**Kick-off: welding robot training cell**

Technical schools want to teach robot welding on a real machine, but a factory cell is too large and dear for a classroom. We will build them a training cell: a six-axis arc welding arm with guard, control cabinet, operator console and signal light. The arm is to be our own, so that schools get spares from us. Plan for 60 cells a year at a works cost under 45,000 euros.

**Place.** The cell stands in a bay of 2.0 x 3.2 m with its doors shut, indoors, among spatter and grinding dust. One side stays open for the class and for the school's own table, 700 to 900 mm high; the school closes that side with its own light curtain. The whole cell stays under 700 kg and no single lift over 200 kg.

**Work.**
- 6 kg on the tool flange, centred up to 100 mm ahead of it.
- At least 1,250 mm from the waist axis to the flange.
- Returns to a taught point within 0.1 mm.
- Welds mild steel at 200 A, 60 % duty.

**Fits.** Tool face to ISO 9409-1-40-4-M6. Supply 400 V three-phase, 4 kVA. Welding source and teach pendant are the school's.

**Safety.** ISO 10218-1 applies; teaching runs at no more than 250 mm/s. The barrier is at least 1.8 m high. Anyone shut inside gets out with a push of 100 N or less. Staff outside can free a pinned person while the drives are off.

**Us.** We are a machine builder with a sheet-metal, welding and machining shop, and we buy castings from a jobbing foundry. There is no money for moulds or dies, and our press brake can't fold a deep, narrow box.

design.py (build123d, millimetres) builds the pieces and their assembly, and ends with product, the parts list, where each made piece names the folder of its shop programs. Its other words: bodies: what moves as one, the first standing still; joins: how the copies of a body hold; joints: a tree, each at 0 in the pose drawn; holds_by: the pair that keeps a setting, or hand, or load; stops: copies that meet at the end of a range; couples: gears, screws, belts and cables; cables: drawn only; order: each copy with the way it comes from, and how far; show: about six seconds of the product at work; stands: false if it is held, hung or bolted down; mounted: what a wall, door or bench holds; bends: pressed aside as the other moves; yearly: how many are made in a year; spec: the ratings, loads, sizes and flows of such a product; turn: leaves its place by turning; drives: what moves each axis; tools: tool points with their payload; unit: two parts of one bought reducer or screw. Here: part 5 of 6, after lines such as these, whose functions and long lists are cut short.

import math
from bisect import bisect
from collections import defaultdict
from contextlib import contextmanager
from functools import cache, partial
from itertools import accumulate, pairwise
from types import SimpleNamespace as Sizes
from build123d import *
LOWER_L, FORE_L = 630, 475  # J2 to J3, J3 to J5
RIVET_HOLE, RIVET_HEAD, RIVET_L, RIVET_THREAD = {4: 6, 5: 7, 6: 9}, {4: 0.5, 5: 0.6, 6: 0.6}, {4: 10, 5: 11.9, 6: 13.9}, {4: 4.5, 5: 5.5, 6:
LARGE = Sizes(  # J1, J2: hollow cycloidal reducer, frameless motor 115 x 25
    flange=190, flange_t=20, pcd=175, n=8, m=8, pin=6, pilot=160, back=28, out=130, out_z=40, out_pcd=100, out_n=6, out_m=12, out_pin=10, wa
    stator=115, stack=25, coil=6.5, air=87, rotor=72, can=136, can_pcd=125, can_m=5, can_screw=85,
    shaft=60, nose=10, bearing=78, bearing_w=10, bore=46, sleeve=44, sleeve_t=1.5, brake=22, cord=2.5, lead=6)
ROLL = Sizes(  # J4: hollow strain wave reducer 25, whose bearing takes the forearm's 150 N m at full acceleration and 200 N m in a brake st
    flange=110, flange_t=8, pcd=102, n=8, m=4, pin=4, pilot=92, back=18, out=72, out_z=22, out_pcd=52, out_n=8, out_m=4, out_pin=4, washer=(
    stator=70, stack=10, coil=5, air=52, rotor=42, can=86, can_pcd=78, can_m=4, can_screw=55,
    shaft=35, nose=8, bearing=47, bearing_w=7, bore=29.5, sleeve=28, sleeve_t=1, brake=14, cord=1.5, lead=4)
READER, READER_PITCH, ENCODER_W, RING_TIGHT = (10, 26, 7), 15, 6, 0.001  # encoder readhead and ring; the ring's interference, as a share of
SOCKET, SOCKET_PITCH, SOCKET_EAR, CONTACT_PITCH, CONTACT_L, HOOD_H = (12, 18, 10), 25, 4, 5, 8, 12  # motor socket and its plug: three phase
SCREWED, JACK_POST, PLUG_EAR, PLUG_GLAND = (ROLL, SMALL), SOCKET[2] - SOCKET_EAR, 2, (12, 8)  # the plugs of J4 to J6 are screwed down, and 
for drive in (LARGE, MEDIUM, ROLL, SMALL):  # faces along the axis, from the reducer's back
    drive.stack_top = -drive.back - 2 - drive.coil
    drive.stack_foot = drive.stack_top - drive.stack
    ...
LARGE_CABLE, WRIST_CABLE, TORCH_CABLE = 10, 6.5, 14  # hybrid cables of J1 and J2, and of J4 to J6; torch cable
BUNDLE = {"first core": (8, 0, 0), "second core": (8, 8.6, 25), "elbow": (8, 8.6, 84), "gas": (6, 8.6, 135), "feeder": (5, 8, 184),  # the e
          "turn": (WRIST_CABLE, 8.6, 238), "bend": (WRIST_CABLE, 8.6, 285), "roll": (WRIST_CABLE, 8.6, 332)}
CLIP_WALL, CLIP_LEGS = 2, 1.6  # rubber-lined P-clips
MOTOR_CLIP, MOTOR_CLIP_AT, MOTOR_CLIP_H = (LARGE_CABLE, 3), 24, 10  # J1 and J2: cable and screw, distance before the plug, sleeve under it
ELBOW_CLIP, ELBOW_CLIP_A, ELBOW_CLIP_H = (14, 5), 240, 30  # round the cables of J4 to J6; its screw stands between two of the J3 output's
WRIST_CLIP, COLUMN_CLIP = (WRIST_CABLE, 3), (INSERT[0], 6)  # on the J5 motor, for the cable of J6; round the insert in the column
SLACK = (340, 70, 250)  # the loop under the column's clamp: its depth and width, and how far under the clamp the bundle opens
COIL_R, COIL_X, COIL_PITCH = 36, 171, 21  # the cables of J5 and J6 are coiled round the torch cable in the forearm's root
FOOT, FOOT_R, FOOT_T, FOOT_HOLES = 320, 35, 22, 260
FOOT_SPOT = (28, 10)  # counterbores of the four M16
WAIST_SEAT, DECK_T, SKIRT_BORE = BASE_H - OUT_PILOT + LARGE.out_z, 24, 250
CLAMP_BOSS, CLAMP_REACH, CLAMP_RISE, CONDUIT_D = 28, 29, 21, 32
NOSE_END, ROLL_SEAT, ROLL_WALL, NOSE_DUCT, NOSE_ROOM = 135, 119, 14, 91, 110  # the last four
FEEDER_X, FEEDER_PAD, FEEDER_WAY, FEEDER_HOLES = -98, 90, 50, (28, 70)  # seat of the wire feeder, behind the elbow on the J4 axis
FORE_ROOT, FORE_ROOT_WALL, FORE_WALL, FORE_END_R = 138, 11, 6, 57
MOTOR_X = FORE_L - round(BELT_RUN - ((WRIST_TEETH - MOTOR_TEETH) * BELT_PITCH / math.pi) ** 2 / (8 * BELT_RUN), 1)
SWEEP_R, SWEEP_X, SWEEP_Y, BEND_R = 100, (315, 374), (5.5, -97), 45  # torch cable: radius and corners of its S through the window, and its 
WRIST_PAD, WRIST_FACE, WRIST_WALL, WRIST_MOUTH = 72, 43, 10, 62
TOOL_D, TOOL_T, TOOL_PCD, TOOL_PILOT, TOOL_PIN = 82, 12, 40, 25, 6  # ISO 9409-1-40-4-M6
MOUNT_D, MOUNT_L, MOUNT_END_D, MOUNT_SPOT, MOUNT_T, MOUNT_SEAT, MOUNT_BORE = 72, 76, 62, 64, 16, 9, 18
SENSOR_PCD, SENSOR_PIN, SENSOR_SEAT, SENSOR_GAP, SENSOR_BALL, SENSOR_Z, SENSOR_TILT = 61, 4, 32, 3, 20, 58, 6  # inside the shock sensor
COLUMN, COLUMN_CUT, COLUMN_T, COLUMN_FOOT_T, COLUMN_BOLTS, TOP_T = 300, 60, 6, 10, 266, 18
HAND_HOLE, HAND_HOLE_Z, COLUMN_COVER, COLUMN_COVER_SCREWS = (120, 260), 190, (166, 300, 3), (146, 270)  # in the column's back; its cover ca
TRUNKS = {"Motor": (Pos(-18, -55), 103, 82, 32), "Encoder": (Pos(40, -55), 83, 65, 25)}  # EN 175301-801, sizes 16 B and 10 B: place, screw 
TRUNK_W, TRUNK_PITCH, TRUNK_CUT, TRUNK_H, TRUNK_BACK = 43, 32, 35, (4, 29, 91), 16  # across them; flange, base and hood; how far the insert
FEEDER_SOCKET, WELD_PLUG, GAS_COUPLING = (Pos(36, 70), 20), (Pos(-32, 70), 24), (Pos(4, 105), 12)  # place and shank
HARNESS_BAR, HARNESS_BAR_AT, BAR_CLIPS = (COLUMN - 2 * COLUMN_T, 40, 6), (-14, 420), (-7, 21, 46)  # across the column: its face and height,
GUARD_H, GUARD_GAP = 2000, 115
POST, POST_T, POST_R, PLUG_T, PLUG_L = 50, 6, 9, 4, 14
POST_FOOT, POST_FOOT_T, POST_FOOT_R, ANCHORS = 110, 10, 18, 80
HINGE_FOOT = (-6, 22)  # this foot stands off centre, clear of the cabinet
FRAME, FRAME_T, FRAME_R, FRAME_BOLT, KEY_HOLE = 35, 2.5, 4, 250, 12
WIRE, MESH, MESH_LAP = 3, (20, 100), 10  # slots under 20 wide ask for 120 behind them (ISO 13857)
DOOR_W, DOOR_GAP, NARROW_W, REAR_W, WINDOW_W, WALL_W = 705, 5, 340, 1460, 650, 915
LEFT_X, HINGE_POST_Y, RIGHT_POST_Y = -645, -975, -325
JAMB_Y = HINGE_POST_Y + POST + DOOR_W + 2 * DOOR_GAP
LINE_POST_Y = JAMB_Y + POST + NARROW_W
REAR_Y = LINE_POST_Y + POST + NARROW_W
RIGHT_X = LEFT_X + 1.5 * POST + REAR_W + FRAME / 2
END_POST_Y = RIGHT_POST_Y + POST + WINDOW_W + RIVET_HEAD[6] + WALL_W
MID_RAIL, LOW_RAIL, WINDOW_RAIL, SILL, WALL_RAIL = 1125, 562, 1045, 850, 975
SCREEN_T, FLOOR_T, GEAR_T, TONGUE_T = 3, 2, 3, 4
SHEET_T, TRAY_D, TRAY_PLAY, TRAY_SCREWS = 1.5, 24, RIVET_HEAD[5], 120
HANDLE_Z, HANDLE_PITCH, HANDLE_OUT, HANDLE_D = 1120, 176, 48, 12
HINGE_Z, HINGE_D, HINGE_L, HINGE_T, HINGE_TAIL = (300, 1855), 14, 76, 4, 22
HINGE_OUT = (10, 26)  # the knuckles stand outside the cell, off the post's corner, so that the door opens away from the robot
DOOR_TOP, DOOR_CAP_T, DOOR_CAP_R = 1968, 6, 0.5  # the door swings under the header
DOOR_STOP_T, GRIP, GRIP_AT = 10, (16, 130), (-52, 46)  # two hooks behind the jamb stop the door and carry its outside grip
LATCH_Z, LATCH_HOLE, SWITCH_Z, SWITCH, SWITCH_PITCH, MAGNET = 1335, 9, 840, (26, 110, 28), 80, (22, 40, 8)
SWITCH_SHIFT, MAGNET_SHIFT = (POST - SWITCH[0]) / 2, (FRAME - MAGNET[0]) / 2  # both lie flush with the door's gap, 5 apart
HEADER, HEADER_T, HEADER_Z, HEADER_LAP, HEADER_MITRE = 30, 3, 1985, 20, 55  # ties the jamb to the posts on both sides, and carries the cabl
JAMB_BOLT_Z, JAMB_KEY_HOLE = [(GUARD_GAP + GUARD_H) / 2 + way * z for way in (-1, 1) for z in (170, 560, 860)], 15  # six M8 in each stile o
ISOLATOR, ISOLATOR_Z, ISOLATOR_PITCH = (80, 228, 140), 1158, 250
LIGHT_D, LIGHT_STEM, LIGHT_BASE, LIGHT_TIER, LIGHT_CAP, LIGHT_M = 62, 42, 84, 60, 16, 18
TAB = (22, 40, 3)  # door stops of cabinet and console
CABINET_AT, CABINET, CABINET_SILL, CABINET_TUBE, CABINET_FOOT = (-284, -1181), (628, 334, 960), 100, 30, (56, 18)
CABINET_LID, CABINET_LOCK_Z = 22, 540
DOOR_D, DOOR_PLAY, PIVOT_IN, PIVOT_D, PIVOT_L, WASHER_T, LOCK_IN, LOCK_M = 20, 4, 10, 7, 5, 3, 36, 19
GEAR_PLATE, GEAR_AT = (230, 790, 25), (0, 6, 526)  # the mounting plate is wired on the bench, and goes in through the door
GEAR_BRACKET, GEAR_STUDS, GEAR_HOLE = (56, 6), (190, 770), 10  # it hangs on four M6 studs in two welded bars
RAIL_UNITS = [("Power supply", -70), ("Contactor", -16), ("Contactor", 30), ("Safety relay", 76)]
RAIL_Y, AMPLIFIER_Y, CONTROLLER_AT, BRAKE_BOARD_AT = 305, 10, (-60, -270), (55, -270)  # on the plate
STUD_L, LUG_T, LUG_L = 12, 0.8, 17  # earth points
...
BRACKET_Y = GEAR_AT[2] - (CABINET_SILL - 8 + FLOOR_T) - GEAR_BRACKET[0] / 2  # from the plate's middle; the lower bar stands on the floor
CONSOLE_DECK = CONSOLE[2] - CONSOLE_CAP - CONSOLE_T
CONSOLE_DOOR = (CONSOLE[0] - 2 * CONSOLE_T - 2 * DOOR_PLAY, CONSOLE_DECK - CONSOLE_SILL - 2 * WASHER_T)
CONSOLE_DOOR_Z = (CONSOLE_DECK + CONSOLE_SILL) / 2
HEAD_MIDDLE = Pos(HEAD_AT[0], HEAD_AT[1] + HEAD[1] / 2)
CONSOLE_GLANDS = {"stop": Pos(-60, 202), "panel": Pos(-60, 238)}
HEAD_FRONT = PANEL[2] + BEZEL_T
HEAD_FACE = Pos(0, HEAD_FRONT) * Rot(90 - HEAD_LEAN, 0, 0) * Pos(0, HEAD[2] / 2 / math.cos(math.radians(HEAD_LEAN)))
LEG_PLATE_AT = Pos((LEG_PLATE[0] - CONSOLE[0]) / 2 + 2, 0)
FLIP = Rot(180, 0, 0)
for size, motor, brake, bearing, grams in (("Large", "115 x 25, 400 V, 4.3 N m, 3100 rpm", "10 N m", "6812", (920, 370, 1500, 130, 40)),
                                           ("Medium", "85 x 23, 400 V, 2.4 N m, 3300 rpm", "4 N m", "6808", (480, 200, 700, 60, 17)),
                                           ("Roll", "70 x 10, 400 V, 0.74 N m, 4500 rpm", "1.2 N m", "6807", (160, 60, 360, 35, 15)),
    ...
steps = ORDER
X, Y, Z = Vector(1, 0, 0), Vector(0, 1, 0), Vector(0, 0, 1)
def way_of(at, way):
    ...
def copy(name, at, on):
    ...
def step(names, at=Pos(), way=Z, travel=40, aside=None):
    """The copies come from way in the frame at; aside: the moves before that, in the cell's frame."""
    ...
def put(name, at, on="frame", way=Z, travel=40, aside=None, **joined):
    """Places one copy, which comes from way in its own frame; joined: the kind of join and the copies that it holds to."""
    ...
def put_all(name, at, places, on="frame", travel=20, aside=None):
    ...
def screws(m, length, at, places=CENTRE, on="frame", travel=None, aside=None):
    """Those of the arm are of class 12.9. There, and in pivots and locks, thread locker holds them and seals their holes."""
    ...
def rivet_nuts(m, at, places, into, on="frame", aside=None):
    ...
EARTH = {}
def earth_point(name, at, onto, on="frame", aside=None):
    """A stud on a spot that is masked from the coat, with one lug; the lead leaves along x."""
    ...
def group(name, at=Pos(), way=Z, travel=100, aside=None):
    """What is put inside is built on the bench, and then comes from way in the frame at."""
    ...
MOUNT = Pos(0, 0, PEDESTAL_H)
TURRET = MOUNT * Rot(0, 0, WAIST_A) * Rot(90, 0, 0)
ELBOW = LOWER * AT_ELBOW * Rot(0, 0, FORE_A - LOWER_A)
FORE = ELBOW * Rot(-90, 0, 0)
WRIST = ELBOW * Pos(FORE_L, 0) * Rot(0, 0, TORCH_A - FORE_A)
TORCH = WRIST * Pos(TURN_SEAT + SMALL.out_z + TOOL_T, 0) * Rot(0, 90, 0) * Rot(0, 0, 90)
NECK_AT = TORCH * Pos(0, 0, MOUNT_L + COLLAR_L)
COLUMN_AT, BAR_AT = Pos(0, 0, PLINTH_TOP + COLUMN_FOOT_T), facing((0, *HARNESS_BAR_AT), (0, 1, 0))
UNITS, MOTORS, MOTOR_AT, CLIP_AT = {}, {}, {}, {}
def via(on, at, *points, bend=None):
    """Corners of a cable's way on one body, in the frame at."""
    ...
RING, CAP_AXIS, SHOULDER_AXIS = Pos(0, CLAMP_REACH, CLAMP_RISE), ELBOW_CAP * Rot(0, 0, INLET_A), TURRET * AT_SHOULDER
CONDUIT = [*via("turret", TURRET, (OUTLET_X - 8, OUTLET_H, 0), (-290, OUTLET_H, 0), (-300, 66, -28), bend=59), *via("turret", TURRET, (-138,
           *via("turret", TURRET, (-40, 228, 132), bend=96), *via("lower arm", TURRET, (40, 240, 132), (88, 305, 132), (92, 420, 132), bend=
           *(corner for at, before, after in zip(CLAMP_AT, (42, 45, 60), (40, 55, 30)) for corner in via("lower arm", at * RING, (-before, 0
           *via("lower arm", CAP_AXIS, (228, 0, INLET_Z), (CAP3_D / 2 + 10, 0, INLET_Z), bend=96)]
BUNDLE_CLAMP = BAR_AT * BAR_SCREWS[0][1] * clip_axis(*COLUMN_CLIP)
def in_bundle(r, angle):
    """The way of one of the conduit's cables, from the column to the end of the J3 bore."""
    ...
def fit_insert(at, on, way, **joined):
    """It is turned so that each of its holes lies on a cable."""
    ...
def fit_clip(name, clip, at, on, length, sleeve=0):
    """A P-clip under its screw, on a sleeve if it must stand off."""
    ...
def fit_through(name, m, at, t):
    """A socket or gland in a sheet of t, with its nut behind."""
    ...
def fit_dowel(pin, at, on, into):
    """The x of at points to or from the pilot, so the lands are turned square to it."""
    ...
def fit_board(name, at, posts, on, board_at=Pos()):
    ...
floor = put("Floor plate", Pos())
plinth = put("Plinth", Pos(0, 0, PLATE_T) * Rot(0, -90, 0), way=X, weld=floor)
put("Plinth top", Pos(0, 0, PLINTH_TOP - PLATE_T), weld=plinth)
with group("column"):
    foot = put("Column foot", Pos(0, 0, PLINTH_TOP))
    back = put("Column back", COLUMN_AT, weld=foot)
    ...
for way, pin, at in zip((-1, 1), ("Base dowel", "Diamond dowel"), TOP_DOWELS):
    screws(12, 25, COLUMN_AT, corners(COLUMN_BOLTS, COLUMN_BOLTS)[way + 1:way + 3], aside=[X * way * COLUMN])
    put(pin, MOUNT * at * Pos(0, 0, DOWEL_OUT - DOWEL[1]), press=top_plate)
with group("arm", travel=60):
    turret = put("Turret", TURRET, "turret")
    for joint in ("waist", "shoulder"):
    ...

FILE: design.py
for way in (-1, 1):
    screws(16, 30, MOUNT * Pos(0, 0, FOOT_T - FOOT_SPOT[1]), corners(FOOT_HOLES, FOOT_HOLES)[way + 1:way + 3], travel=44, aside=[X * way * FOOT])
with group("bundle clamp", BAR_AT, Z, COLUMN):
    fit_insert(BUNDLE_CLAMP, "frame", Z, clamp=put(f"P-clip {COLUMN_CLIP[0]}", BAR_AT * BAR_SCREWS[0][1]))
screws(COLUMN_CLIP[1], 10, BAR_AT * BAR_SCREWS[0][1] * Pos(0, 0, CLIP_LEGS))
for joint, (clip, at) in zip(("waist", "shoulder"), BAR_SCREWS[1:]):
    fit_clip(f"{joint} in the column", clip, BAR_AT * at, "frame", 8)
COVER_AT = COLUMN_AT * COLUMN_HATCH * Pos(0, 0, COLUMN_COVER[2])
with group("column cover", COVER_AT, Z, 60):
    put("Column cover", COLUMN_AT * COLUMN_HATCH)
    for kind, (at, *_) in TRUNKS.items():
        put(f"{kind} trunk socket", COVER_AT * at)
        screws(4, 8, COVER_AT * at * Pos(0, 0, TRUNK_H[0]), TRUNK_SCREWS[kind])
    for name, (at, m) in (("Feeder socket", FEEDER_SOCKET), ("Welding plug", WELD_PLUG), ("Gas coupling", GAS_COUPLING)):
        fit_through(name, m, COVER_AT * at, COLUMN_COVER[2])
screws(5, 8, COVER_AT, COLUMN_SCREWS)
for kind, (at, *_) in TRUNKS.items():
    put(f"{kind} trunk plug", COVER_AT * at, snap=f"{kind} trunk socket-1")

# ---- Torch
with group("torch mount", TORCH, Z, 40):
    torch_mount = put("Torch mount", TORCH, "flange")
    fit_dowel(TOOL_PIN, TORCH * TOOL_DOWEL * FLIP, "flange", torch_mount)
    fit_dowel(SENSOR_PIN, TORCH * Pos(0, 0, MOUNT_T) * SENSOR_DOWEL, "flange", torch_mount)
screws(6, 20, TORCH * Pos(0, 0, MOUNT_SEAT), TOOL_SCREWS, "flange")
sensor = step([copy("Shock sensor", TORCH, "flange"), copy("Torch body", TORCH * Pos(0, 0, MOUNT_L), "torch")], TORCH)
screws(4, 25, TORCH * Pos(0, 0, SENSOR_SEAT), SENSOR_SCREWS, "flange", 70)
with group("neck", NECK_AT, Z, 40):
    step([copy("Swan neck", NECK_AT, "torch"), copy("Union nut", NECK_AT, "torch"), copy("Gas nozzle", NECK_AT * NECK_END, "torch"), copy("Contact tip", NECK_AT * NECK_END, "torch")])

# ---- Guard
STAND = Rot(0, -90, 0)


def fit_post(name, x, y):
    with group(name.lower()):
        foot = put("Post foot", Pos(x, y, 0) * (Pos(*HINGE_FOOT) * Rot(0, 0, 90) if name == "Hinge post" else Pos()))
        this = put(name, Pos(x, y, POST_FOOT_T) * STAND, way=X, weld=foot)
        if name == "Light post":
            put("Light plate", Pos(x, y, GUARD_H - PLUG_T), weld=this)
            put("Cable bush", facing((x - POST / 2, y, SIGNAL_Z), (-1, 0, 0)), press=this)
        if name == "Hinge post":
            for at in HINGE_AT:
                put("Hinge pin leaf", at, way=Y, weld=this)
            earth_point("guard", facing((x - POST / 2, y, 200), (-1, 0, 0), (0, 0, -1)), this)
    return this


def plug(x, y, into):
    put("Post plug", Pos(x, y, GUARD_H - PLUG_T), press=into)


def fit_frame(at, width, rails, bars=(), stiles=("Stile", "Stile")):
    """A welded frame; at: x along the wall, y outward. rails: foot and top; bars: (name, height)."""
    foot = put(rails[0], at * Pos(0, 0, FOOT_RAIL) * FLIP)
    first = put(stiles[0], at * Pos(FRAME / 2, 0, GUARD_GAP) * STAND, weld=foot)
    cross = [put(name, at * Pos(FRAME, 0, z), way=X, weld=first) for name, z in bars]
    top = put(rails[1], at * Pos(0, 0, TOP_RAIL), weld=first)
    second = put(stiles[1], at * Pos(width - FRAME / 2, 0, GUARD_H) * Rot(0, 90, 0), weld=[foot, top, *cross])
    return [foot, top, first, second, *cross]

def fit_mesh(name, at, width, frame, on="frame", top=MESH_TOP):
    put(name, at * Pos(width / 2, FRAME / 2, (MESH_FOOT + top) / 2), on, Y, weld=frame[:4])


def bolt_stile(at, along, way, side=-Y, length=10, m=6, heights=BOLT_Z):
    """The heads lie inside the stile, and go in through its key holes."""
    screws(m, length, at, [facing((along + way * FRAME_T, 0, z), (way, 0, 0)) for z in heights], travel=FRAME + length + 5, aside=[way_of(at, 200 * side)])


def mesh_panel(name, at, width, kind, heights, stile="Stile"):
    with group(name, at, Z, 2000):
        fit_mesh(f"{kind} mesh", at, width, fit_frame(at, width, [f"{kind} rail"] * 2, [(f"{kind} bar", z) for z in heights], [stile] * 2))


def fit_sheet(name, at, width, room, rails, pull=None):
    """rails: the ones below and above it."""
    face, clear = at * facing((width / 2, FRAME / 2, room[0]), (0, 1, 0), (-1, 0, 0)), [way_of(at, -40 * Y), Z * GUARD_H]
    edge = lambda side, inset: [facing((x * (width / 2 - TRAY_SCREWS), side * (room[1] / 2 - inset), -FRAME / 2), (0, -side, 0)) for x in (-1, 1)]
    for side, rail in zip((-1, 1), rails):
        rivet_nuts(5, face, edge(side, 0), rail, aside=clear)
    with group(name.lower(), face, Z, 40):
        put(name, face)
        if pull:
            put("Pull", face * pull)
            screws(4, 8, face * pull * Pos(0, 0, -SHEET_T), [hole * FLIP for hole in PULL_SCREWS])
    for side in (-1, 1):
        screws(5, 16, face, edge(side, TRAY_PLAY + SHEET_T), aside=clear)


def left_wall(y, shift=0):
    return Pos(LEFT_X + shift, y, 0) * Rot(0, 0, 90)


def right_wall(y):
    return Pos(RIGHT_X, y, 0) * Rot(0, 0, -90)


REAR_WALL, WALL, WINDOW = Pos(LEFT_X + POST / 2, REAR_Y, 0), right_wall(END_POST_Y - POST / 2), right_wall(RIGHT_POST_Y + POST / 2 + WINDOW_W)
DOOR = left_wall(HINGE_POST_Y + POST / 2 + DOOR_GAP, DOOR_SHIFT)
HINGE_AT = [Pos(LEFT_X - POST / 2 - HINGE_OUT[0], HINGE_POST_Y + POST / 2 + HINGE_OUT[1], z) for z in HINGE_Z]
LATCH_AT = DOOR * facing((DOOR_W - FRAME, 0, LATCH_Z), (-1, 0, 0))
WALL_JAMB_X = RIGHT_X - FRAME / 2 - POST / 2
for name, x, y in (("Hinge post", LEFT_X, HINGE_POST_Y), ("Line post", LEFT_X, LINE_POST_Y), ("Corner post", LEFT_X, REAR_Y), ("End post", RIGHT_X, END_POST_Y)):
    plug(x, y, fit_post(name, x, y))
fit_post("Light post", RIGHT_X, RIGHT_POST_Y)
mesh_panel("corner panel", left_wall(LINE_POST_Y + POST / 2), NARROW_W, "Narrow", [MID_RAIL])
bolt_stile(left_wall(LINE_POST_Y + POST / 2), 0, 1)
bolt_stile(left_wall(LINE_POST_Y + POST / 2), NARROW_W, -1)
mesh_panel("side panel", left_wall(JAMB_Y + POST / 2), NARROW_W, "Narrow", [LOW_RAIL, MID_RAIL], "Jamb stile")
bolt_stile(left_wall(JAMB_Y + POST / 2), NARROW_W, -1, m=8, heights=JAMB_BOLT_Z)
with group("jamb", way=-Y):
    door_jamb = put("Door jamb", Pos(LEFT_X, JAMB_Y, GUARD_GAP) * STAND)
    plug(LEFT_X, JAMB_Y, door_jamb)
    put("Cable bush", facing((LEFT_X - POST / 2, JAMB_Y, SIGNAL_Z), (-1, 0, 0)), press=door_jamb)
bolt_stile(left_wall(JAMB_Y + POST / 2), 0, 1, m=8, heights=JAMB_BOLT_Z)
with group("door", travel=40, aside=[300 * (Y - X)]):
    door_foot = put("Door rail", DOOR * Pos(0, 0, FOOT_RAIL) * FLIP, "door")
    hinge_stile = put("Hinge stile", DOOR * Pos(FRAME / 2, 0, GUARD_GAP) * STAND, "door", weld=door_foot)
    lock_stile = put("Lock stile", DOOR * Pos(DOOR_W - FRAME / 2, 0, DOOR_TOP - DOOR_CAP_T) * Rot(0, 90, 0), "door", weld=door_foot)
    door_cap = put("Door cap", DOOR * Pos(DOOR_W / 2, 0, DOOR_TOP - DOOR_CAP_T), "door", weld=[hinge_stile, lock_stile])
    fit_mesh("Door mesh", DOOR, DOOR_W, [door_foot, door_cap, hinge_stile, lock_stile], "door", DOOR_MESH_TOP)
    for at in HINGE_AT:
        put("Hinge eye leaf", at, "door", -X, weld=hinge_stile)
    DOOR_EDGE = DOOR * Pos(DOOR_W, FRAME / 2, HANDLE_Z) * Rot(0, 0, -90)
    door_stops = [put("Door stop", DOOR_EDGE * Pos(0, 0, z), "door", -X, weld=lock_stile) for z in (-GRIP[1] / 2 - DOOR_STOP_T, GRIP[1] / 2)]
    put("Door grip", DOOR_EDGE * Pos(*GRIP_AT, GRIP[1] / 2), "door", -X, weld=door_stops)
    DOOR_FACE = DOOR * facing((DOOR_W - FRAME / 2, -FRAME / 2, 0), (0, -1, 0))
    put("Door handle", DOOR_FACE * Pos(0, HANDLE_Z), "door")
    screws(6, 14, DOOR_FACE * Pos(0, HANDLE_Z, -FRAME_T), [Pos(0, way * HANDLE_PITCH / 2) * FLIP for way in (-1, 1)], "door", FRAME + 15)
    MAGNET_AT = DOOR_FACE * Pos(MAGNET_SHIFT, SWITCH_Z)
    rivet_nuts(4, MAGNET_AT, MAGNET_SCREWS, lock_stile, "door")
    put("Switch magnet", MAGNET_AT * Pos(0, 0, RIVET_HEAD[4]), "door")
    screws(4, 20, MAGNET_AT * Pos(0, 0, RIVET_HEAD[4] + MAGNET[2]), MAGNET_SCREWS, "door")
steps[-1]["turn"] = {"at": list(HINGE_AT[0].position), "axis": [0, 0, 1], "angle": 45}  # it is hung half open
step([copy("Latch body", LATCH_AT, "door"), copy("Latch pin", LATCH_AT, "latch")], LATCH_AT, Z, 55, [100 * X, GUARD_H * Z])
SWITCH_AT = facing((LEFT_X + POST / 2, JAMB_Y - SWITCH_SHIFT, SWITCH_Z), (1, 0, 0))
put("Door switch", SWITCH_AT)
screws(4, 30, SWITCH_AT * Pos(0, 0, SWITCH[2] - 6), [Pos(0, way * SWITCH_PITCH / 2) for way in (-1, 1)])
HEADER_AT = left_wall(HEADER_Y, -POST / 2 - HEADER / 2) * Pos(0, 0, HEADER_Z)
put("Door header", HEADER_AT, way=Y)
screws(8, 8, HEADER_AT, [facing((x, HEADER_T - HEADER / 2, 0), (0, 1, 0)) for x in HEADER_BOLTS], travel=HEADER + 12)
with group("wall panel", WALL, Z, 2000):
    wall_foot, wall_top, _, stile, wall_bar = fit_frame(WALL, WALL_W, ["Wall rail"] * 2, [("Wall bar", WALL_RAIL)], ("Stile", "End stile"))
    plug(WALL_JAMB_X, REAR_Y, put("Wall jamb", Pos(WALL_JAMB_X, REAR_Y, GUARD_GAP) * STAND, weld=[wall_foot, wall_top, wall_bar]))
    rivet_nuts(6, WALL, [facing((WALL_W, 0, z), (1, 0, 0)) for z in BOLT_Z], stile)
bolt_stile(WALL, 0, 1)
with group("window panel", WINDOW, Y, 60):
    window_foot, window_top, *stiles, sill, _ = fit_frame(WINDOW, WINDOW_W, ["Window foot rail", "Window top rail"], [("Window sill", SILL), ("Window bar", WINDOW_RAIL)])
    for name, room in (("Window mesh", WINDOW_HIGH), ("Sill mesh", WINDOW_LOW)):
        put(name, WINDOW * Pos(WINDOW_W / 2, -FRAME / 2 + FRAME_R + 1, room[0]), way=Y, weld=stiles)
bolt_stile(WINDOW, WINDOW_W, -1, Y)
bolt_stile(WINDOW, 0, 1, Y, 20)
SCREEN_AT = WINDOW * facing((WINDOW_W / 2, -FRAME / 2, (SILL + TOP_RAIL) / 2), (0, -1, 0))
for k, rail in enumerate((sill, window_top)):
    rivet_nuts(5, SCREEN_AT, SCREEN_SCREWS[k::2], rail)
put("Welding screen", SCREEN_AT)
put_all("Screen spacer", SCREEN_AT, SCREEN_SCREWS)
put_all("Screen washer", SCREEN_AT * Pos(0, 0, SCREEN_T), SCREEN_SCREWS)
screws(5, 16, SCREEN_AT * Pos(0, 0, SCREEN_T + 1.2), SCREEN_SCREWS)
fit_sheet("Window sheet", WINDOW, WINDOW_W, UNDER_WINDOW, (window_foot, sill), FRONT_PULL)
fit_sheet("Upper sheet", WALL, WALL_W, WALL_HIGH, (wall_bar, wall_top), REAR_PULL)
fit_sheet("Lower sheet", WALL, WALL_W, WALL_LOW, (wall_foot, wall_bar))
mesh_panel("rear panel", REAR_WALL, REAR_W, "Rear", [MID_RAIL])
bolt_stile(REAR_WALL, 0, 1)
bolt_stile(REAR_WALL, REAR_W, -1)
ISOLATOR_AT = facing((RIGHT_X, END_POST_Y + POST / 2, ISOLATOR_Z), (0, 1, 0), (-1, 0, 0))
put("Isolator", ISOLATOR_AT)
screws(6, 10, ISOLATOR_AT * Pos(0, 0, 3), [Pos(0, way * ISOLATOR_PITCH / 2) for way in (-1, 1)])
LIGHT_AT = Pos(RIGHT_X, RIGHT_POST_Y, GUARD_H)
TIERS = [LIGHT_AT * Pos(0, 0, LIGHT_STEM + LIGHT_BASE + k * LIGHT_TIER) for k in range(4)]
step([copy("Light base", LIGHT_AT, "frame"), *(copy(f"{colour} tier", at, "frame") for colour, at in zip(("Green", "Amber", "Red"), TIERS)),
      *(copy("Light ring", at * Pos(0, 0, LIGHT_TIER - 4), "frame") for at in TIERS[:3]), copy("Light cap", TIERS[3], "frame")])

# ---- Cabinet and console
DOORS = {}


def fit_tab(face, size, lock_z, start, onto):
    """The door closes against this tab, and the lock's tongue turns in behind it."""
    return put("Stop tab", face * Pos(start + TAB[0] / 2 - size[0] / 2, lock_z, -DOOR_D - TAB[2]), way=X, travel=10, weld=onto)


def fit_door(name, face, size, lock_z, sills, aside=None):
    """sills: what carries its lower and its upper pivot."""
    door, plug_body = f"{name.lower()} door", f"{name.lower()} lock"
    lock, pivot = face * Pos(LOCK_IN - size[0] / 2, lock_z), face * Pos(size[0] / 2 - PIVOT_IN - 2, 0, -PIVOT_IN)
    pivots = [pivot * facing((0, side * (size[1] / 2 + WASHER_T), 0), (0, -side, 0)) for side in (-1, 1)]
    for at, into in zip(pivots, sills):
        rivet_nuts(5, at, CENTRE, into, aside=[way_of(face, 60 * Z), GUARD_H * Z])
    with group(door, face, Z, 60):
        leaf = put(f"{name} door", face, door)
        if name == "Cabinet":
            earth_point("door", face * Pos(size[0] / 2 - 70, 130 - size[1] / 2, -SHEET_T) * FLIP * Rot(0, 0, 90), leaf, door)
        step([copy(f"{name} lock barrel", lock, door), copy(f"{name} lock plug", lock, plug_body)], lock)
        put("Lock nut", lock * Pos(0, 0, -SHEET_T) * FLIP, door)
    for at in pivots:
        at = at * Pos(0, 0, RIVET_HEAD[5])
        put("Pivot washer", at, way=(at.inverse() * face * Pos(Z)).position - (at.inverse() * face).position, travel=25)
        put("Pivot bush", at, travel=PIVOT_L + 3)
        screws(5, 20, at * Pos(0, 0, PIVOT_L))
    tongue = lock * Pos(0, 0, -LOCK_L - TONGUE_T - 0.1)
    put("Lock tongue", tongue, plug_body, -Z, 20, aside)
    put("Tongue washer", tongue * FLIP, plug_body, Z, 20, aside)
    screws(4, 10, tongue * FLIP * Pos(0, 0, 1), on=plug_body, travel=20, aside=aside)
    DOORS[name] = (pivot, lock)


def fit_gland(name, at, t):
    d = GLANDS[name][0]
    fit_through(f"Cable gland {d}", GLAND_FOR[d], at, t)


BOX = Pos(*CABINET_AT)
HALF, OPENING_Z = CABINET_TUBE / 2, (CABINET_SILL + CABINET_TOP - CABINET_TUBE) / 2
CABINET_BACK = BOX * facing((0, CABINET[1] / 2 + RIVET_HEAD[5] + SHEET_T, PANEL_Z), (0, 1, 0), (-1, 0, 0))
CABINET_FLOOR = BOX * Pos(0, 0, CABINET_SILL - 8)
CABINET_FACE = BOX * facing((CABINET[0] / 2, 0, CABINET_DOOR_Z), (1, 0, 0))
GEAR = BOX * facing(GEAR_AT, (1, 0, 0))
CABINET_END = BOX * facing((-CABINET[0] / 2, 0, PANEL_Z), (-1, 0, 0), (0, -1, 0))
RELEASE_AT = CABINET_END * Pos(0, RELEASE_Z)
BACKUP_SEAT = CABINET_FLOOR * Pos(*BACKUP_AT, FLOOR_T)
with group("cabinet"):
    floor = put("Cabinet floor", CABINET_FLOOR)
    rails = [put("Cabinet rail", BOX * Pos(-CABINET_IN[0] / 2, way * (CABINET[1] / 2 - HALF), CABINET_SILL - HALF), way=way * Y, weld=floor) for way in (-1, 1)]
    sills = [put("Cabinet sill", BOX * Pos(way * (CABINET[0] / 2 - HALF), way * CABINET_IN[1] / 2, CABINET_SILL - HALF) * Rot(0, 0, -way * 90), way=Y, weld=floor) for way in (-1, 1)]
    LEGS = [BOX * at * Pos(0, 0, CABINET_FOOT[1]) for at in corners(CABINET[0] - CABINET_TUBE, CABINET[1] - CABINET_TUBE)]
    posts = [put("Cabinet rear post" if k % 2 else "Cabinet post", at * Pos(0, 0, 3) * STAND, way=X, travel=100, weld=[rails[k % 2], sills[k // 2]]) for k, at in enumerate(LEGS)]
    lintel = put("Cabinet sill", BOX * Pos(CABINET[0] / 2 - HALF, -CABINET_IN[1] / 2, CABINET_TOP - HALF) * Rot(0, 0, 90) * FLIP, way=-Z, weld=posts[2:])
    top_rails = [put("Cabinet rail", BOX * Pos(-CABINET_IN[0] / 2, way * (CABINET[1] / 2 - HALF), CABINET_TOP - HALF), weld=posts[k::2]) for k, way in enumerate((-1, 1))]
    put("Gear bracket", GEAR * Pos(-GEAR_AT[1], -BRACKET_Y, -GEAR_T - GEAR_BRACKET[1]), way=Y, weld=floor)
    put("Gear bracket", GEAR * Pos(-GEAR_AT[1], BRACKET_Y, -GEAR_T) * FLIP, way=-Y, travel=80, weld=top_rails)
    screws(6, 20, GEAR * Pos(0, 0, -GEAR_T - GEAR_BRACKET[1]) * FLIP, GEAR_BOLTS)  # locked in, as studs
    with group("cabinet end", CABINET_END, Z, 60):
        rivet_nuts(5, RELEASE_AT, RELEASE_SCREWS, put("Cabinet end", CABINET_END, weld=posts[:2]))
    fit_tab(CABINET_FACE, CABINET_DOOR, CABINET_LOCK_Z - CABINET_DOOR_Z, -DOOR_PLAY, posts[2])
    put("Cabinet front", BOX * facing((0, -CABINET[1] / 2, OPENING_Z), (0, -1, 0)), weld=[*posts[::2], top_rails[0]])
    put("Cabinet lid", BOX * Pos(0, 0, CABINET[2]), weld=posts)
    for at, into, inward in zip(LEGS, posts, (45, -45, 135, -135)):
        put("Foot insert", at, way=-Z, weld=into)
        step([copy(part, at * Pos(0, 0, -CABINET_FOOT[1]) * Rot(0, 0, inward), "frame") for part in ("Foot pad", "Levelling foot")], way=-Z)
    for holes, into in ((BACK_SCREWS[:3], posts[3]), (BACK_SCREWS[3:], posts[1])):
        rivet_nuts(5, CABINET_BACK * Pos(0, 0, -SHEET_T - RIVET_HEAD[5]), holes, into)
    for name, (_, at) in GLANDS.items():  # their domes stand inside, where a spanner reaches them
        fit_gland(name, CABINET_FLOOR * at * Pos(0, 0, FLOOR_T), FLOOR_T)
    for name, (at, m) in FIELD_SOCKETS.items():
        fit_through(f"{name} socket", m, CABINET_END * at, SHEET_T)
    put("Reset button", CABINET_END * RESET_AT, travel=50)
    put("Button nut", CABINET_END * RESET_AT * Pos(0, 0, -SHEET_T) * FLIP, travel=50)
    put("Release unit", RELEASE_AT * Pos(0, 0, RIVET_HEAD[5]))
    screws(5, 16, RELEASE_AT * Pos(0, 0, RIVET_HEAD[5] + 2), RELEASE_SCREWS)
    rivet_nuts(5, BACKUP_SEAT, BACKUP_SCREWS, floor)
    put("Release battery", BACKUP_SEAT * Pos(0, 0, RIVET_HEAD[5]))
    screws(5, 16, BACKUP_SEAT * Pos(0, 0, RIVET_HEAD[5] + 2), BACKUP_SCREWS, travel=40, aside=[400 * Y, GUARD_H * Z])  # in through the open back, over its rail
for name, x, y, angle in (("to plate", 60, -100, 0), ("to guard", 190, 120, 180), ("to back", 180, 20, 90), ("to door", 190, -50, 0)):
    earth_point(name, CABINET_FLOOR * Pos(x, y, FLOOR_T) * Rot(0, 0, angle), floor)
ON_NUTS = GEAR * Pos(0, 0, RIVET_HEAD[5])
with group("gear", GEAR, Z, CABINET[0]):
    gear_plate = put("Gear plate", GEAR)
    for name, x, y, angle in (("mains", 50, 378, 180), ("amplifier", -80, 205, 0), ("plate", 10, -385, 180)):
        earth_point(name, GEAR * Pos(x, y) * Rot(0, 0, angle), gear_plate)
    rivet_nuts(5, GEAR, GEAR_NUTS, gear_plate)
    put("Servo amplifier", ON_NUTS * Pos(0, AMPLIFIER_Y))
    put("Controller", ON_NUTS * Pos(*CONTROLLER_AT))
    screws(5, 16, ON_NUTS * Pos(0, 0, 2), AMPLIFIER_SCREWS + CONTROLLER_SCREWS)
    fit_board("Brake board", GEAR, BRAKE_POSTS, "frame", Pos(*BRAKE_BOARD_AT) * Rot(0, 0, 90))
    hat_rail = put("Top-hat rail", ON_NUTS * Pos(0, RAIL_Y))
    screws(5, 16, ON_NUTS * Pos(0, 0, 1), RAIL_SCREWS)
    for name, x in RAIL_UNITS:
        put(name, ON_NUTS * Pos(x, RAIL_Y), snap=hat_rail)
put_all("Gear washer", GEAR, GEAR_BOLTS)
put_all("Gear nut", GEAR * Pos(0, 0, 1.6), GEAR_BOLTS)
put("Door seal", BOX * facing((CABINET[0] / 2 - DOOR_D + DOOR_SEAL[2], 0, OPENING_Z), (1, 0, 0)), glue=posts[2:])
fit_door("Cabinet", CABINET_FACE, CABINET_DOOR, CABINET_LOCK_Z - CABINET_DOOR_Z, (sills[1], lintel), [400 * Y, GUARD_H * Z])
with group("cabinet back", CABINET_BACK, Z, 34, [200 * X, GUARD_H * Z]):
    back = put("Cabinet back", CABINET_BACK)
    earth_point("back", CABINET_BACK * Pos(-240, -240, -SHEET_T) * FLIP * Rot(0, 0, 90), back)
    put("Back seal", CABINET_BACK * Pos(0, OPENING_Z - PANEL_Z, -SHEET_T), way=-Z, glue=back)
    put("Fan", CABINET_BACK * Pos(*FAN_AT, -SHEET_T) * FLIP)
    for at in (CABINET_BACK * Pos(*FAN_AT), CABINET_BACK * Pos(*OUTLET_AT)):
        put("Filter mat", at)
        put("Air filter", at)
        screws(4, 16, at * Pos(0, 0, FILTER_SEAT), FAN_SCREWS)
    put_all("Filter nut", CABINET_BACK * Pos(*OUTLET_AT, -SHEET_T) * FLIP, FAN_SCREWS)
screws(5, 16, CABINET_BACK, BACK_SCREWS)

DESK = Pos(*CONSOLE_AT)
CONSOLE_BACK = DESK * facing((0, CONSOLE[1] / 2, CONSOLE_DOOR_Z), (0, 1, 0), (-1, 0, 0))
CONSOLE_FACE = DESK * facing((0, -CONSOLE[1] / 2, CONSOLE_DOOR_Z), (0, -1, 0))
HEAD_PLACE = DESK * Pos(*HEAD_AT, CONSOLE[2])
PANEL_AT = HEAD_PLACE * HEAD_FACE * Pos(0, 0, RIVET_HEAD[4])
with group("console"):
    foot = put("Console foot", DESK * Pos(*CONSOLE_LEG_AT))
    leg = put("Console leg", DESK * Pos(*CONSOLE_LEG_AT, POST_FOOT_T) * STAND, way=X, weld=foot)
    leg_plate = put("Leg plate", DESK * LEG_PLATE_AT * Pos(0, 0, CONSOLE_SILL - CONSOLE_T - LEG_PLATE[2]), weld=leg)
    floor = put("Console floor", DESK * Pos(0, 0, CONSOLE_SILL), weld=leg_plate)
    shell = put("Console shell", CONSOLE_BACK, way=Y, weld=floor)
    side = put("Console side", DESK * facing((CONSOLE[0] / 2 - CONSOLE_T, -CONSOLE_T / 2, CONSOLE_DOOR_Z), (1, 0, 0)), weld=[floor, shell])
    fit_tab(CONSOLE_FACE, CONSOLE_DOOR, CONSOLE_LOCK_Z - CONSOLE_DOOR_Z, -DOOR_PLAY, shell)
    deck = put("Console deck", DESK * Pos(0, 0, CONSOLE_DECK), weld=[shell, side])
    top = put("Console top", DESK * Pos(0, 0, CONSOLE[2]), weld=deck)
    head = put("Head body", HEAD_PLACE * HEAD_FACE, weld=top)
    put("Head hood", HEAD_PLACE * Pos(0, *HEAD[1:]) * Rot(0, 0, 90), way=X, weld=[head, top])
    for name, at in CONSOLE_GLANDS.items():
        fit_gland(name, CONSOLE_BACK * at, CONSOLE_T)
    rivet_nuts(4, HEAD_PLACE * HEAD_FACE, corners(*PANEL_SCREWS), head)
fit_door("Console", CONSOLE_FACE, CONSOLE_DOOR, CONSOLE_LOCK_Z - CONSOLE_DOOR_Z, (floor, deck), [(66, 38, 0), 450 * Z, -300 * Y])
with group("control panel", PANEL_AT, Z, 60):
    control_panel = put("Control panel", PANEL_AT)
    put("Display", PANEL_AT * Pos(0, DISPLAY_Y, PANEL[2]), snap=control_panel)
    for name, at in (("Emergency stop", STOP_AT), ("Start button", START_AT), ("Key switch", KEY_AT)):
        put(name, PANEL_AT * Pos(*at, PANEL[2]), travel=50)
        put("Button nut", PANEL_AT * Pos(*at) * FLIP, travel=50)
put("Head bezel", PANEL_AT * Pos(0, 0, PANEL[2]))
screws(4, 20, PANEL_AT * Pos(0, 0, HEAD_FRONT), corners(*PANEL_SCREWS))

# ======== Cables
CABLES = []


def cable(d, way, finish="black rubber"):
    """Each corner is rounded at three diameters, or at its own bend."""
    runs = [b[1] - a[1] for a, b in pairwise(way)]
    cut = [0, *((bend or 3 * d) * math.tan(math.radians(a.get_angle(b)) / 2) for (*_, bend), a, b in zip(way[1:], runs, runs[1:])), 0]
    through = []
    for k, run in enumerate(runs):
        head, straight = run.normalized(), run.length - cut[k] - cut[k + 1]
        ends = [(way[k][0], way[k][1] + head * cut[k]), (way[k + 1][0], way[k + 1][1] - head * cut[k + 1])]
        through += [[on, [round(v, 2) for v in p], [round(v, 4) for v in head]] for on, p in ends[:1 + (straight > 0.5)]]
    CABLES.append({"d": d, "finish": finish, "through": through})


# On each motor the phase leads rise into the socket, and the brake's leads and the earth lead join them there. The encoder's screened pairs pass by the contacts, and go on to the readhead.
for d, on, at in MOTOR_AT.values():
    back, side, inner, clear, pairs = d.brake_end, SOCKET[1] / 2, 4.8 - d.socket, d.ring / 2 + 5, d.brake_end - (18 if d in SCREWED else 12.5)
    for angle, colour in zip((0, 120, 240), ("brown", "black", "grey")):
        cable(0.4 * d.lead, via(on, at * Pos(*polar(d.lead / 4, angle)), (-d.lead_r, 0, d.wall + 2), (-d.lead_r, 0, back)), f"{colour} rubber")
    for k, colour in enumerate(("red", "blue")):
        cable(1.2, via(on, at, (inner, side + 5 + 1.5 * k, back), (inner, side + 5 + 1.5 * k, back - 4 - 1.5 * k), (inner, side, back - 4 - 1.5 * k)), f"{colour} rubber")
    cable(1.8, via(on, at, (-5, -d.socket, back - 1.8), (-0.55 * d.socket, -d.socket, back - 1.8), (inner, -0.58 * d.socket, back - 3), (inner, -side, back - 3)), "green rubber")
    cable(3, via(on, at, (inner - 0.8, side, pairs), (inner - 0.8, clear, back - 12.5), (d.reader, clear, back - 5), (d.reader, READER[1] / 2 - 3, back - 5)), "grey rubber")


def plug_in(joint, lead):
    """The last run of a hybrid cable: into the gland on top of a screwed plug, or into the side of a latched one."""
    d, on, at = MOTOR_AT[joint]
    mouth = Pos(0, 0, SOCKET[2] + HOOD_H) if d in SCREWED else facing((0, -SOCKET[1] / 2, MOTOR_CLIP_H + clip_axis(*MOTOR_CLIP).position.Z), (0, -1, 0))
    return via(on, at * d.socket_at * mouth, (0, 0, lead), (0, 0, 0))


def from_cover(at, deep, lead):
    """Away from the back of a connector on the column's cover."""
    return via("frame", COVER_AT * at, (0, 0, -deep), (0, 0, -lead))


# Behind the column's cover the cables fan out to their connectors. Each: how far it runs straight from the cover, and one corner; the first six stand in their order on the socket, upward.
FAN_OUT = {"waist": (58, (21, 68, 241)), "shoulder": (58, (38, 116, 190)), "roll": (72, (-7, 87, 214)), "elbow": (78, (26, 42, 288)), "bend": (92, (-16, 59, 241)), "turn": (104, (-40, 60, 238)),
           "first core": (112, (4, 44, 269)), "second core": (70, (-13, 80, 400)), "gas": (122, (0, 36, 260)), "feeder": (110, (-20, 44, 240))}


def from_column(name, at, deep):
    lead, corner = FAN_OUT[name]
    return from_cover(at, deep, lead) + via("frame", Pos(), corner)


def hybrid(joint, d, way):
    """Phases, brake and earth start at the motor trunk's socket; the screened pairs leave the jacket just before it, for the encoder trunk's."""
    k = list(FAN_OUT).index(joint)
    at, pairs = TRUNKS["Motor"][0] * Pos(8 * (-1) ** k, 13 * (k - 2.5)), TRUNKS["Encoder"][0] * Pos(0, 10 * (k - 2.5))
    cable(d, from_column(joint, at, TRUNK_BACK) + way, "orange rubber")
    cable(3, via("frame", COVER_AT * at, (d / 2 - 1.5, 0, -TRUNK_BACK - 11)) + from_cover(pairs, TRUNK_BACK, TRUNK_BACK + 11)[::-1], "grey rubber")


def in_elbow(name, *points):
    """Out of the J3 bore, and down past the torch cable into a hanging loop."""
    way = in_bundle(*BUNDLE[name][1:])
    start = (ELBOW.inverse() * Pos(way[-1][1])).position
    return way + via("elbow", ELBOW, (start.X, start.Y, ELBOW_OUT - 8), *points)


def through_clip(angle, before, after):
    """One of the three cables in the elbow's clip."""
    x, z = polar((ELBOW_CLIP[0] - WRIST_CABLE) / 2, angle)
    return via("elbow", CLIP_AT["elbow"], (x, -before, z), (x, after, z))

def through_roll(y, z, end=FORE_ROOT):
    return via("elbow", FORE, (ROLL_SEAT + ROLL.end - 12, y, z)) + via("forearm", FORE, (end, y, z))


def coiled(y, z, shift):
    """Through J4 and one and a half times round the torch cable; the coil winds and unwinds like a clock spring."""
    turns = [(COIL_X + shift + COIL_PITCH * k / 4, *polar(COIL_R * math.sqrt(2), 135 - 90 * k)) for k in range(6)]
    return (through_roll(y, z, COIL_X + shift - 13) + via("forearm", FORE, (COIL_X + shift - 2, -COIL_R - 3, z), turns[0])
            + via("forearm", FORE, *turns[1:-1], bend=COIL_R - 1) + via("forearm", FORE, turns[-1]))


def through_bend(z, x, sweep, bend):
    """Out through the forearm's window in a long S, between the belt guard's cheeks, and in along J5."""
    return via("forearm", FORE, *((along, y, z) for along, y in zip(SWEEP_X, SWEEP_Y)), bend=sweep) + via("forearm", FORE, (FORE_L + x, SWEEP_Y[1], z), bend=bend)


# All are torsion cables for 360 degrees a metre, and each is gripped on both sides of every joint that it passes. Free length, and twist from the middle of the range:
# J1 630 mm, 260 degrees a metre; J3 420 mm, 300; J4 600 mm, 300; J5 500 mm, 260. Over J2 they only bend, in the conduit.
cable(CONDUIT_D, CONDUIT, "#454545 rubber")
for joint, z, way in (("waist", 11, via("turret", TURRET, (7, 222, 11), (70, 222, 11)) + plug_in("waist", 61)),
                      ("shoulder", -11, via("turret", TURRET, (7, 250, -11)) + via("turret", SHOULDER_AXIS, (-62, -98, 8), (32, -69, -29), (-10, -80, -74)) + plug_in("shoulder", 52))):
    clip, loop = CLIP_AT[f"{joint} in the column"].position, HARNESS_BAR_AT[1] - SLACK[0]
    hybrid(joint, LARGE_CABLE, via("frame", Pos(), (clip.X, clip.Y + SLACK[1], loop), (clip.X, clip.Y, loop), (clip.X, clip.Y, clip.Z + 15)) + via("turret", TURRET, (7, -60, z), (7, WAIST_SEAT, z)) + way)
hybrid("elbow", BUNDLE["elbow"][0], in_bundle(*BUNDLE["elbow"][1:])[:-2] + plug_in("elbow", 20))
hybrid("roll", WRIST_CABLE, in_elbow("roll", (50, 51, -48), (-85, -28, -45)) + through_clip(180, 42, 14) + plug_in("roll", 15))
hybrid("bend", WRIST_CABLE, in_elbow("bend", (11, 42, -61), (-65, -28, -48)) + through_clip(60, 34, 14) + coiled(0.8, -9.2, 7.5) + plug_in("bend", 29))
hybrid("turn", WRIST_CABLE, in_elbow("turn", (-1, 54, -55), (-94, -6, -22)) + through_clip(-60, 42, 14) + coiled(-6, -7, 0) + via("forearm", FORE, (189, 6, -15))
       + via("forearm", CLIP_AT["turn"], (0, -24, 0), (0, 12, 0)) + through_bend(-7.6, -5, 80, 30)
       + via("wrist", FORE, (FORE_L - 5, -WRIST_FACE + 6, -7.6)) + via("wrist", WRIST, (28, -23, -59), (-7, 30, -13), (-57, -24, 0)) + plug_in("turn", 29))
# To the wire feeder: welding current in two cores of 16 mm2, gas, and the feeder's control with the shock sensor's loop
for name, source, deep, loop, last, colour in (("first core", WELD_PLUG[0] * Pos(0, -4.2), 34, ((1, 32, -38), (-53, 20, -43), (-44, 12, 7)), 32, "black"),
                                               ("second core", WELD_PLUG[0] * Pos(0, 4.2), 34, ((11, 35, -62), (-31, 39, -31)), 34, "black"),
                                               ("gas", GAS_COUPLING[0], 26, ((-3, 41, -88), (-24, 59, -21)), 28, "blue"),
                                               ("feeder", FEEDER_SOCKET[0], 14, ((-4, 35, -30), (-46, 27, -32), (-9, -1, 37)), 30, "grey")):
    cable(BUNDLE[name][0], from_column(name, source, deep) + in_elbow(name, *loop) + via("elbow", ELBOW * FEEDER_SEAT * FEEDER_GLANDS[name], (0, 0, -last), (0, 0, 0)), f"{colour} rubber")
# The torch cable holds 25 mm2, gas, the wire's liner and the sensor's loop. It turns in a swivel at each end, so J4 and J6 do not twist it.
cable(TORCH_CABLE, via("elbow", FORE, (FEEDER_X + 10, 0, 0), (-50, 0, 0), (0, 2.5, -1)) + through_roll(2.5, 2.5) + via("forearm", FORE, (MOTOR_X - 40, SWEEP_Y[0], 4.5)) + through_bend(4.5, 3, SWEEP_R, BEND_R)
      + via("wrist", FORE, (FORE_L + 3, 1, 4.5), bend=BEND_R) + via("wrist", WRIST, (44, -0.5, -1), (90, 0, 0)) + via("flange", TORCH, (0, 0, 0), (0, 0, SENSOR_Z)))
cable(3, via("lower arm", HUB_FACE, (*BATTERY_PLUG, SPACER_L + BOARD_T + 2), (*BATTERY_PLUG, 40), (0, 38, 40), (0, 38, 10), (0, 8, 10), (0, 8, -60))
      + via("turret", SHOULDER_AXIS, (0, -8, -30), (0, -8, -80), (LARGE.reader, -36, -80), (LARGE.reader, -26, -65), (LARGE.reader, 3 - READER[1] / 2, -65)), "red rubber")  # encoder battery

# Round the guard the cables lie in two layers, behind the header and above the open door. Each: how far out from the header, where it rises, its layer
LAYERS = ((16, HEADER_Z - 10), (34, HEADER_Z + 4))  # height under the cabinet, and along the top
LANES = {"motor": (10, -946, 1), "encoder": (27, -936, 1), "mains": (41, -926, 1), "light": (50, -920, 1), "door": (3, -921, 0), "stop": (10, -921, 0), "panel": (18, -921, 0), "feeder": (27.5, -922, 0)}


def round_guard(name, start, turn, *rest):
    """From start, out through its gland, up behind the hinge post, and along the outside of the guard's top as far as turn; the ties that hold it to the frames are left off."""
    (out, y, layer), hole = LANES[name], (CABINET_FLOOR * GLANDS[name][1]).position
    x, (low, high) = LEFT_X - POST / 2 - HEADER - out, LAYERS[layer]
    return start + via("frame", Pos(), (hole.X, hole.Y, low), (x, hole.Y, low), (x, y, low), (x, y, high), (x, turn, high), *((x, turn, p) if isinstance(p, (int, float)) else p for p in rest))


def on_gear(*points):
    return via("frame", ON_NUTS, *points)


def over_gland(name, height):
    return via("frame", CABINET_FLOOR * GLANDS[name][1], (0, 0, height))


REAR_OUT, RAIL_TOP, RAIL_FOOT, RELAY_FOOT = REAR_Y + POST / 2, RAIL_Y + 40, RAIL_Y - 40, RAIL_Y - 50
AMPLIFIER_FOOT, AMPLIFIER_FACE, CONTROLLER_FACE = AMPLIFIER_Y - AMPLIFIER[1] / 2, AMPLIFIER[2] + 10, CONTROLLER[2] + 10
SUPPLY_X, FIRST_X, SECOND_X, RELAY_X = (x for _, x in RAIL_UNITS)


def from_relay(z):
    """From an input on the relay's underside, and down beside the amplifier."""
    return on_gear((RELAY_X, RELAY_FOOT, z), (RELAY_X, RELAY_FOOT - 22, z), (AMPLIFIER[0] / 2 + 10, RELAY_FOOT - 50, z), (AMPLIFIER[0] / 2 + 10, -330, z))


def from_controller(x, y, lead):
    return on_gear(*((CONTROLLER_AT[0] + x, CONTROLLER_AT[1] + y, CONTROLLER_FACE + out) for out in (0, lead)))


def to_column(name, start, turn, lane, *rest):
    """Down behind the corner post, along the rear panel's foot rail, and over the floor."""
    y, z = REAR_OUT + 2 + lane, FOOT_RAIL - 16
    return round_guard(name, start, turn, z, (-570, y, z), (-430 + lane, y, z), *rest)


for kind, x, turn, lane, floor_way in (("Motor", 84, 682, 38, ((-300, 605, 10), (-80, 330, 9))), ("Encoder", 42, 664, 20, ((-330, 590, 8), (-130, 330, 7)))):
    name, hood = kind.lower(), COVER_AT * TRUNKS[kind][0] * trunk_gland(kind)
    start = on_gear(*((x, AMPLIFIER_FOOT - down, GLANDS[name][1].position.X) for down in (0, 60))) + over_gland(name, 90)
    cable(GLANDS[name][0], to_column(name, start, turn, lane, *floor_way) + via("frame", hood, (0, 0, hood.position.Z - 46), (0, 0, 0)), "#454545 rubber")
cable(10, to_column("feeder", from_controller(15, -43, 40) + on_gear((21, -343, 181)) + over_gland("feeder", 75), 646, 6, (-365, 580, 8), (-170, 310, 5), (-110, 250, 40), (-90, 240, 400))
      + via("frame", COVER_AT * FEEDER_SOCKET[0], (0, 0, 82), (0, 0, 48)), "#454545 rubber")
TOP_IN, HIGH_LANE = RIGHT_X - FRAME / 2 - 12, LAYERS[1][1]
cable(12, round_guard("mains", on_gear((FIRST_X, RAIL_TOP, 45), (FIRST_X, RAIL_TOP + 50, 45), (FIRST_X, RAIL_TOP + 50, 280), (0, -150, 280)) + over_gland("mains", 160), 720,
                      (-520, REAR_OUT + 20, HIGH_LANE), (TOP_IN - 90, REAR_OUT + 20, HIGH_LANE), (TOP_IN - 20, END_POST_Y + 50, HIGH_LANE), (RIGHT_X - 20, END_POST_Y + 50, 1800), (RIGHT_X - 20, END_POST_Y + 50, ISOLATOR_Z + ISOLATOR[1] / 2)), "#454545 rubber")
SWITCH_Y = JAMB_Y - SWITCH_SHIFT + 4
cable(5, round_guard("door", from_relay(62) + over_gland("door", 50), JAMB_Y, SIGNAL_Z, (LEFT_X, JAMB_Y, SIGNAL_Z), (LEFT_X, SWITCH_Y, SWITCH_Z), (LEFT_X + POST / 2, SWITCH_Y, SWITCH_Z)), "grey rubber")
CROSSING = LEFT_X + POST / 2 + REAR_W / 2 + 33 * MESH[0]  # a gap of the rear mesh
for k, (name, start, turn, rear) in enumerate((("light", from_controller(-15, -44, 24) + on_gear((-40, -385, 164)) + over_gland("light", 44), 734, [(-520, REAR_OUT + 31, HIGH_LANE), (0, REAR_OUT + 31, HIGH_LANE)]),
                                               ("stop", from_relay(78) + over_gland("stop", 50), REAR_OUT + 5, []),
                                               ("panel", from_controller(15, -28, 62) + on_gear((64, -365, 202)) + over_gland("panel", 62), REAR_OUT + 13, []))):
    y, z, inside = REAR_OUT + (31, 5, 13)[k], 1914 + 10 * k, TOP_IN - 9 * k
    way = round_guard(name, start, turn, *rear, (CROSSING - 120, y, LAYERS[LANES[name][2]][1]), (CROSSING, y + 18, z), (CROSSING, REAR_Y - 60, z), (inside, REAR_Y - 200, HEADER_Z), (inside, RIGHT_POST_Y + 55, HEADER_Z))
    if name == "light":
        cable(5, way + via("frame", Pos(RIGHT_X, RIGHT_POST_Y), (-43, 30, SIGNAL_Z + 25), (-43, 0, SIGNAL_Z), (0, 0, SIGNAL_Z), (0, 0, GUARD_H + LIGHT_STEM + 10)), "grey rubber")
    else:
        x, (end, deep) = 18 - 12 * k, (STOP_AT, 42) if name == "stop" else ((0, DISPLAY_Y), 28)
        cable(7, way + via("frame", Pos(), (inside, RIGHT_POST_Y + 55, 800)) + via("frame", CONSOLE_BACK * CONSOLE_GLANDS[name], (-80 + 8 * k, 0, 90 - 20 * k), (0, 0, 90 - 20 * k), (0, 0, -110 + 25 * k))
              + via("frame", DESK * HEAD_MIDDLE, (x, 12 * k - 18, CONSOLE_DECK - 10), (x, 12 * k - 18, CONSOLE[2] + 36)) + via("frame", PANEL_AT, (*end, -deep - 26), (*end, PANEL[2] - deep)), "grey rubber")
# The start button's cores branch off the panel cable at the display, and the key switch's two channels off the stop cable at the emergency stop.
for at, branch, deep in ((START_AT, (-30, DISPLAY_Y - 20), 28), (KEY_AT, (STOP_AT[0] + 5, STOP_AT[1] - 5), 42)):
    cable(3, via("frame", PANEL_AT, (*branch, PANEL[2] - deep), (*branch, -52), (*at, -52), (*at, PANEL[2] - 42)), "grey rubber")


def link(d, start, end, out, finish):
    """A wire in the cabinet, between two terminals; it leaves both by out."""
    out = Vector(out)
    far = max(Vector(p).dot(out.normalized()) for p in (start, end)) + out.length
    cable(d, on_gear(start, *(Vector(p) + out.normalized() * (far - Vector(p).dot(out.normalized())) for p in (start, end)), end), finish)


def from_end(at, deep, side, y, z, out=50):
    """From the back of something on the cabinet's left end, and round one side of the gear plate at the height y."""
    x = side * (GEAR_PLATE[0] / 2 + 14)
    return via("frame", CABINET_END * at, (0, 0, -deep), (0, 0, -deep - out)) + on_gear((x, y, -60), (x, y, z))


def plus(k):
    """The 24 V terminals of the power supply."""
    return SUPPLY_X - 25 + 10 * k, RAIL_Y - 52, 98


def relay_out(k):
    return RELAY_X - 15 + 10 * k, RAIL_Y - 42, 90


BRAKE_PLUG_AT = {name: (BRAKE_BOARD_AT[0] - y, BRAKE_BOARD_AT[1] + x, SPACER_L + BOARD_T + 1.4) for name, (x, y) in BRAKE_PLUGS.items()}
link(6, (FIRST_X, RAIL_FOOT, 30), (SECOND_X, RAIL_FOOT, 30), (0, -24, 0), "black rubber")  # 400 V through both contactors
link(8, (SECOND_X, RAIL_TOP - 8, 68), (45, AMPLIFIER_Y + 50, AMPLIFIER_FACE), (0, 0, 40), "black rubber")
link(5, (FIRST_X, RAIL_TOP - 8, 68), (SUPPLY_X, RAIL_Y + 52, 98), (0, 0, 40), "black rubber")
LUGS = {name: via(on, at, (LUG_L - 6, 0, LUG_T + 2.8), (LUG_L + 20, 0, LUG_T + 2.8)) for name, (on, at) in EARTH.items()}
cable(4, LUGS["mains"] + on_gear((6, 376, 45), (FIRST_X + 6, RAIL_TOP + 8, 45)), "green rubber")  # earth core of the mains cable
cable(4, LUGS["amplifier"] + on_gear((-45, 200, 222), (-75, AMPLIFIER_Y + 60, AMPLIFIER_FACE + 22), (-75, AMPLIFIER_Y + 60, AMPLIFIER_FACE)), "green rubber")
cable(4, LUGS["plate"] + on_gear((-50, -400, 50), (-80, -415, 110)) + LUGS["to plate"][::-1], "green rubber")
cable(4, LUGS["to door"] + via("frame", CABINET_FLOOR, (245, -50, 60), (215, 30, 110)) + via("cabinet door", EARTH["door"][1], (75, 0, 45)) + LUGS["door"][::-1], "green rubber")
cable(4, LUGS["to back"] + via("frame", CABINET_FLOOR, (180, 90, 50), (215, 110, 130)) + LUGS["back"][::-1], "green rubber")
cable(4, LUGS["to guard"] + via("frame", CABINET_FLOOR, (140, 132, 36)) + over_gland("earth", 40) + over_gland("earth", LAYERS[1][0] - CABINET_FLOOR.position.Z)
      + via("frame", Pos(), (LEFT_X - 36, CABINET_AT[1] + GLANDS["earth"][1].position.Y, LAYERS[1][0]), (LEFT_X - 36, HINGE_POST_Y - 50, LAYERS[1][0]), (LEFT_X - 36, HINGE_POST_Y, 70)) + LUGS["guard"][::-1], "green rubber")
cable(4, LUGS["column"] + via("frame", Pos(), (120, 40, 170), (80, 100, 170)) + from_cover(TRUNKS["Motor"][0] * Pos(-9, -35), TRUNK_BACK, 40)[::-1], "green rubber")  # earth core of the motor trunk
link(4, plus(0), (CONTROLLER_AT[0] - 15, CONTROLLER_AT[1] + 40, CONTROLLER_FACE), (0, 0, 112), "blue rubber")  # 24 V, ahead of the contactors: to controller,
link(4, plus(2), (-45, AMPLIFIER_Y + 50, AMPLIFIER_FACE), (0, 0, 36), "blue rubber")  # the amplifier's control supply,
link(4, plus(3), (RELAY_X, RAIL_Y + 42, 90), (0, 0, 70), "blue rubber")  # and safety relay
link(4, plus(4), (FIRST_X - 16, RAIL_Y + 14, 90), (0, 0, 40), "blue rubber")  # 24 V for the brakes, through the make contacts of both contactors
link(4, (FIRST_X - 16, RAIL_Y - 14, 90), (SECOND_X - 16, RAIL_Y + 14, 90), (0, 0, 20), "blue rubber")
cable(4, on_gear((SECOND_X - 16, RAIL_Y - 14, 90), (SECOND_X - 16, RAIL_Y - 14, 222), (24, 100, 222), (64, -170, 222), (64, -190, 60), (*BRAKE_PLUG_AT["supply"][:2], 56), BRAKE_PLUG_AT["supply"]), "blue rubber")
for k, x in enumerate((SECOND_X, FIRST_X)):  # coils and mirror contacts
    link(3, relay_out(k), (x, RAIL_FOOT + 8, 68), (0, 0, 26 + 10 * k), "blue rubber")
link(4, relay_out(3), (75, AMPLIFIER_Y + 50, AMPLIFIER_FACE), (0, 0, 22), "yellow rubber")  # safe torque off
link(5, relay_out(2), (CONTROLLER_AT[0] - 15, CONTROLLER_AT[1] + 16, CONTROLLER_FACE), (0, 0, 126), "yellow rubber")  # the relay's state and the mode, and the safe motion module's stop
link(5, (CONTROLLER_AT[0] + 15, CONTROLLER_AT[1] + 28, CONTROLLER_FACE), (-45, AMPLIFIER_Y - 50, AMPLIFIER_FACE), (0, 0, 22), "green rubber")  # field bus
cable(5, from_controller(15, -12, 18) + on_gear((-12, -284, 158), (-12, -290, 56), (*BRAKE_PLUG_AT["signals"][:2], 56), BRAKE_PLUG_AT["signals"]), "grey rubber")  # brake signals
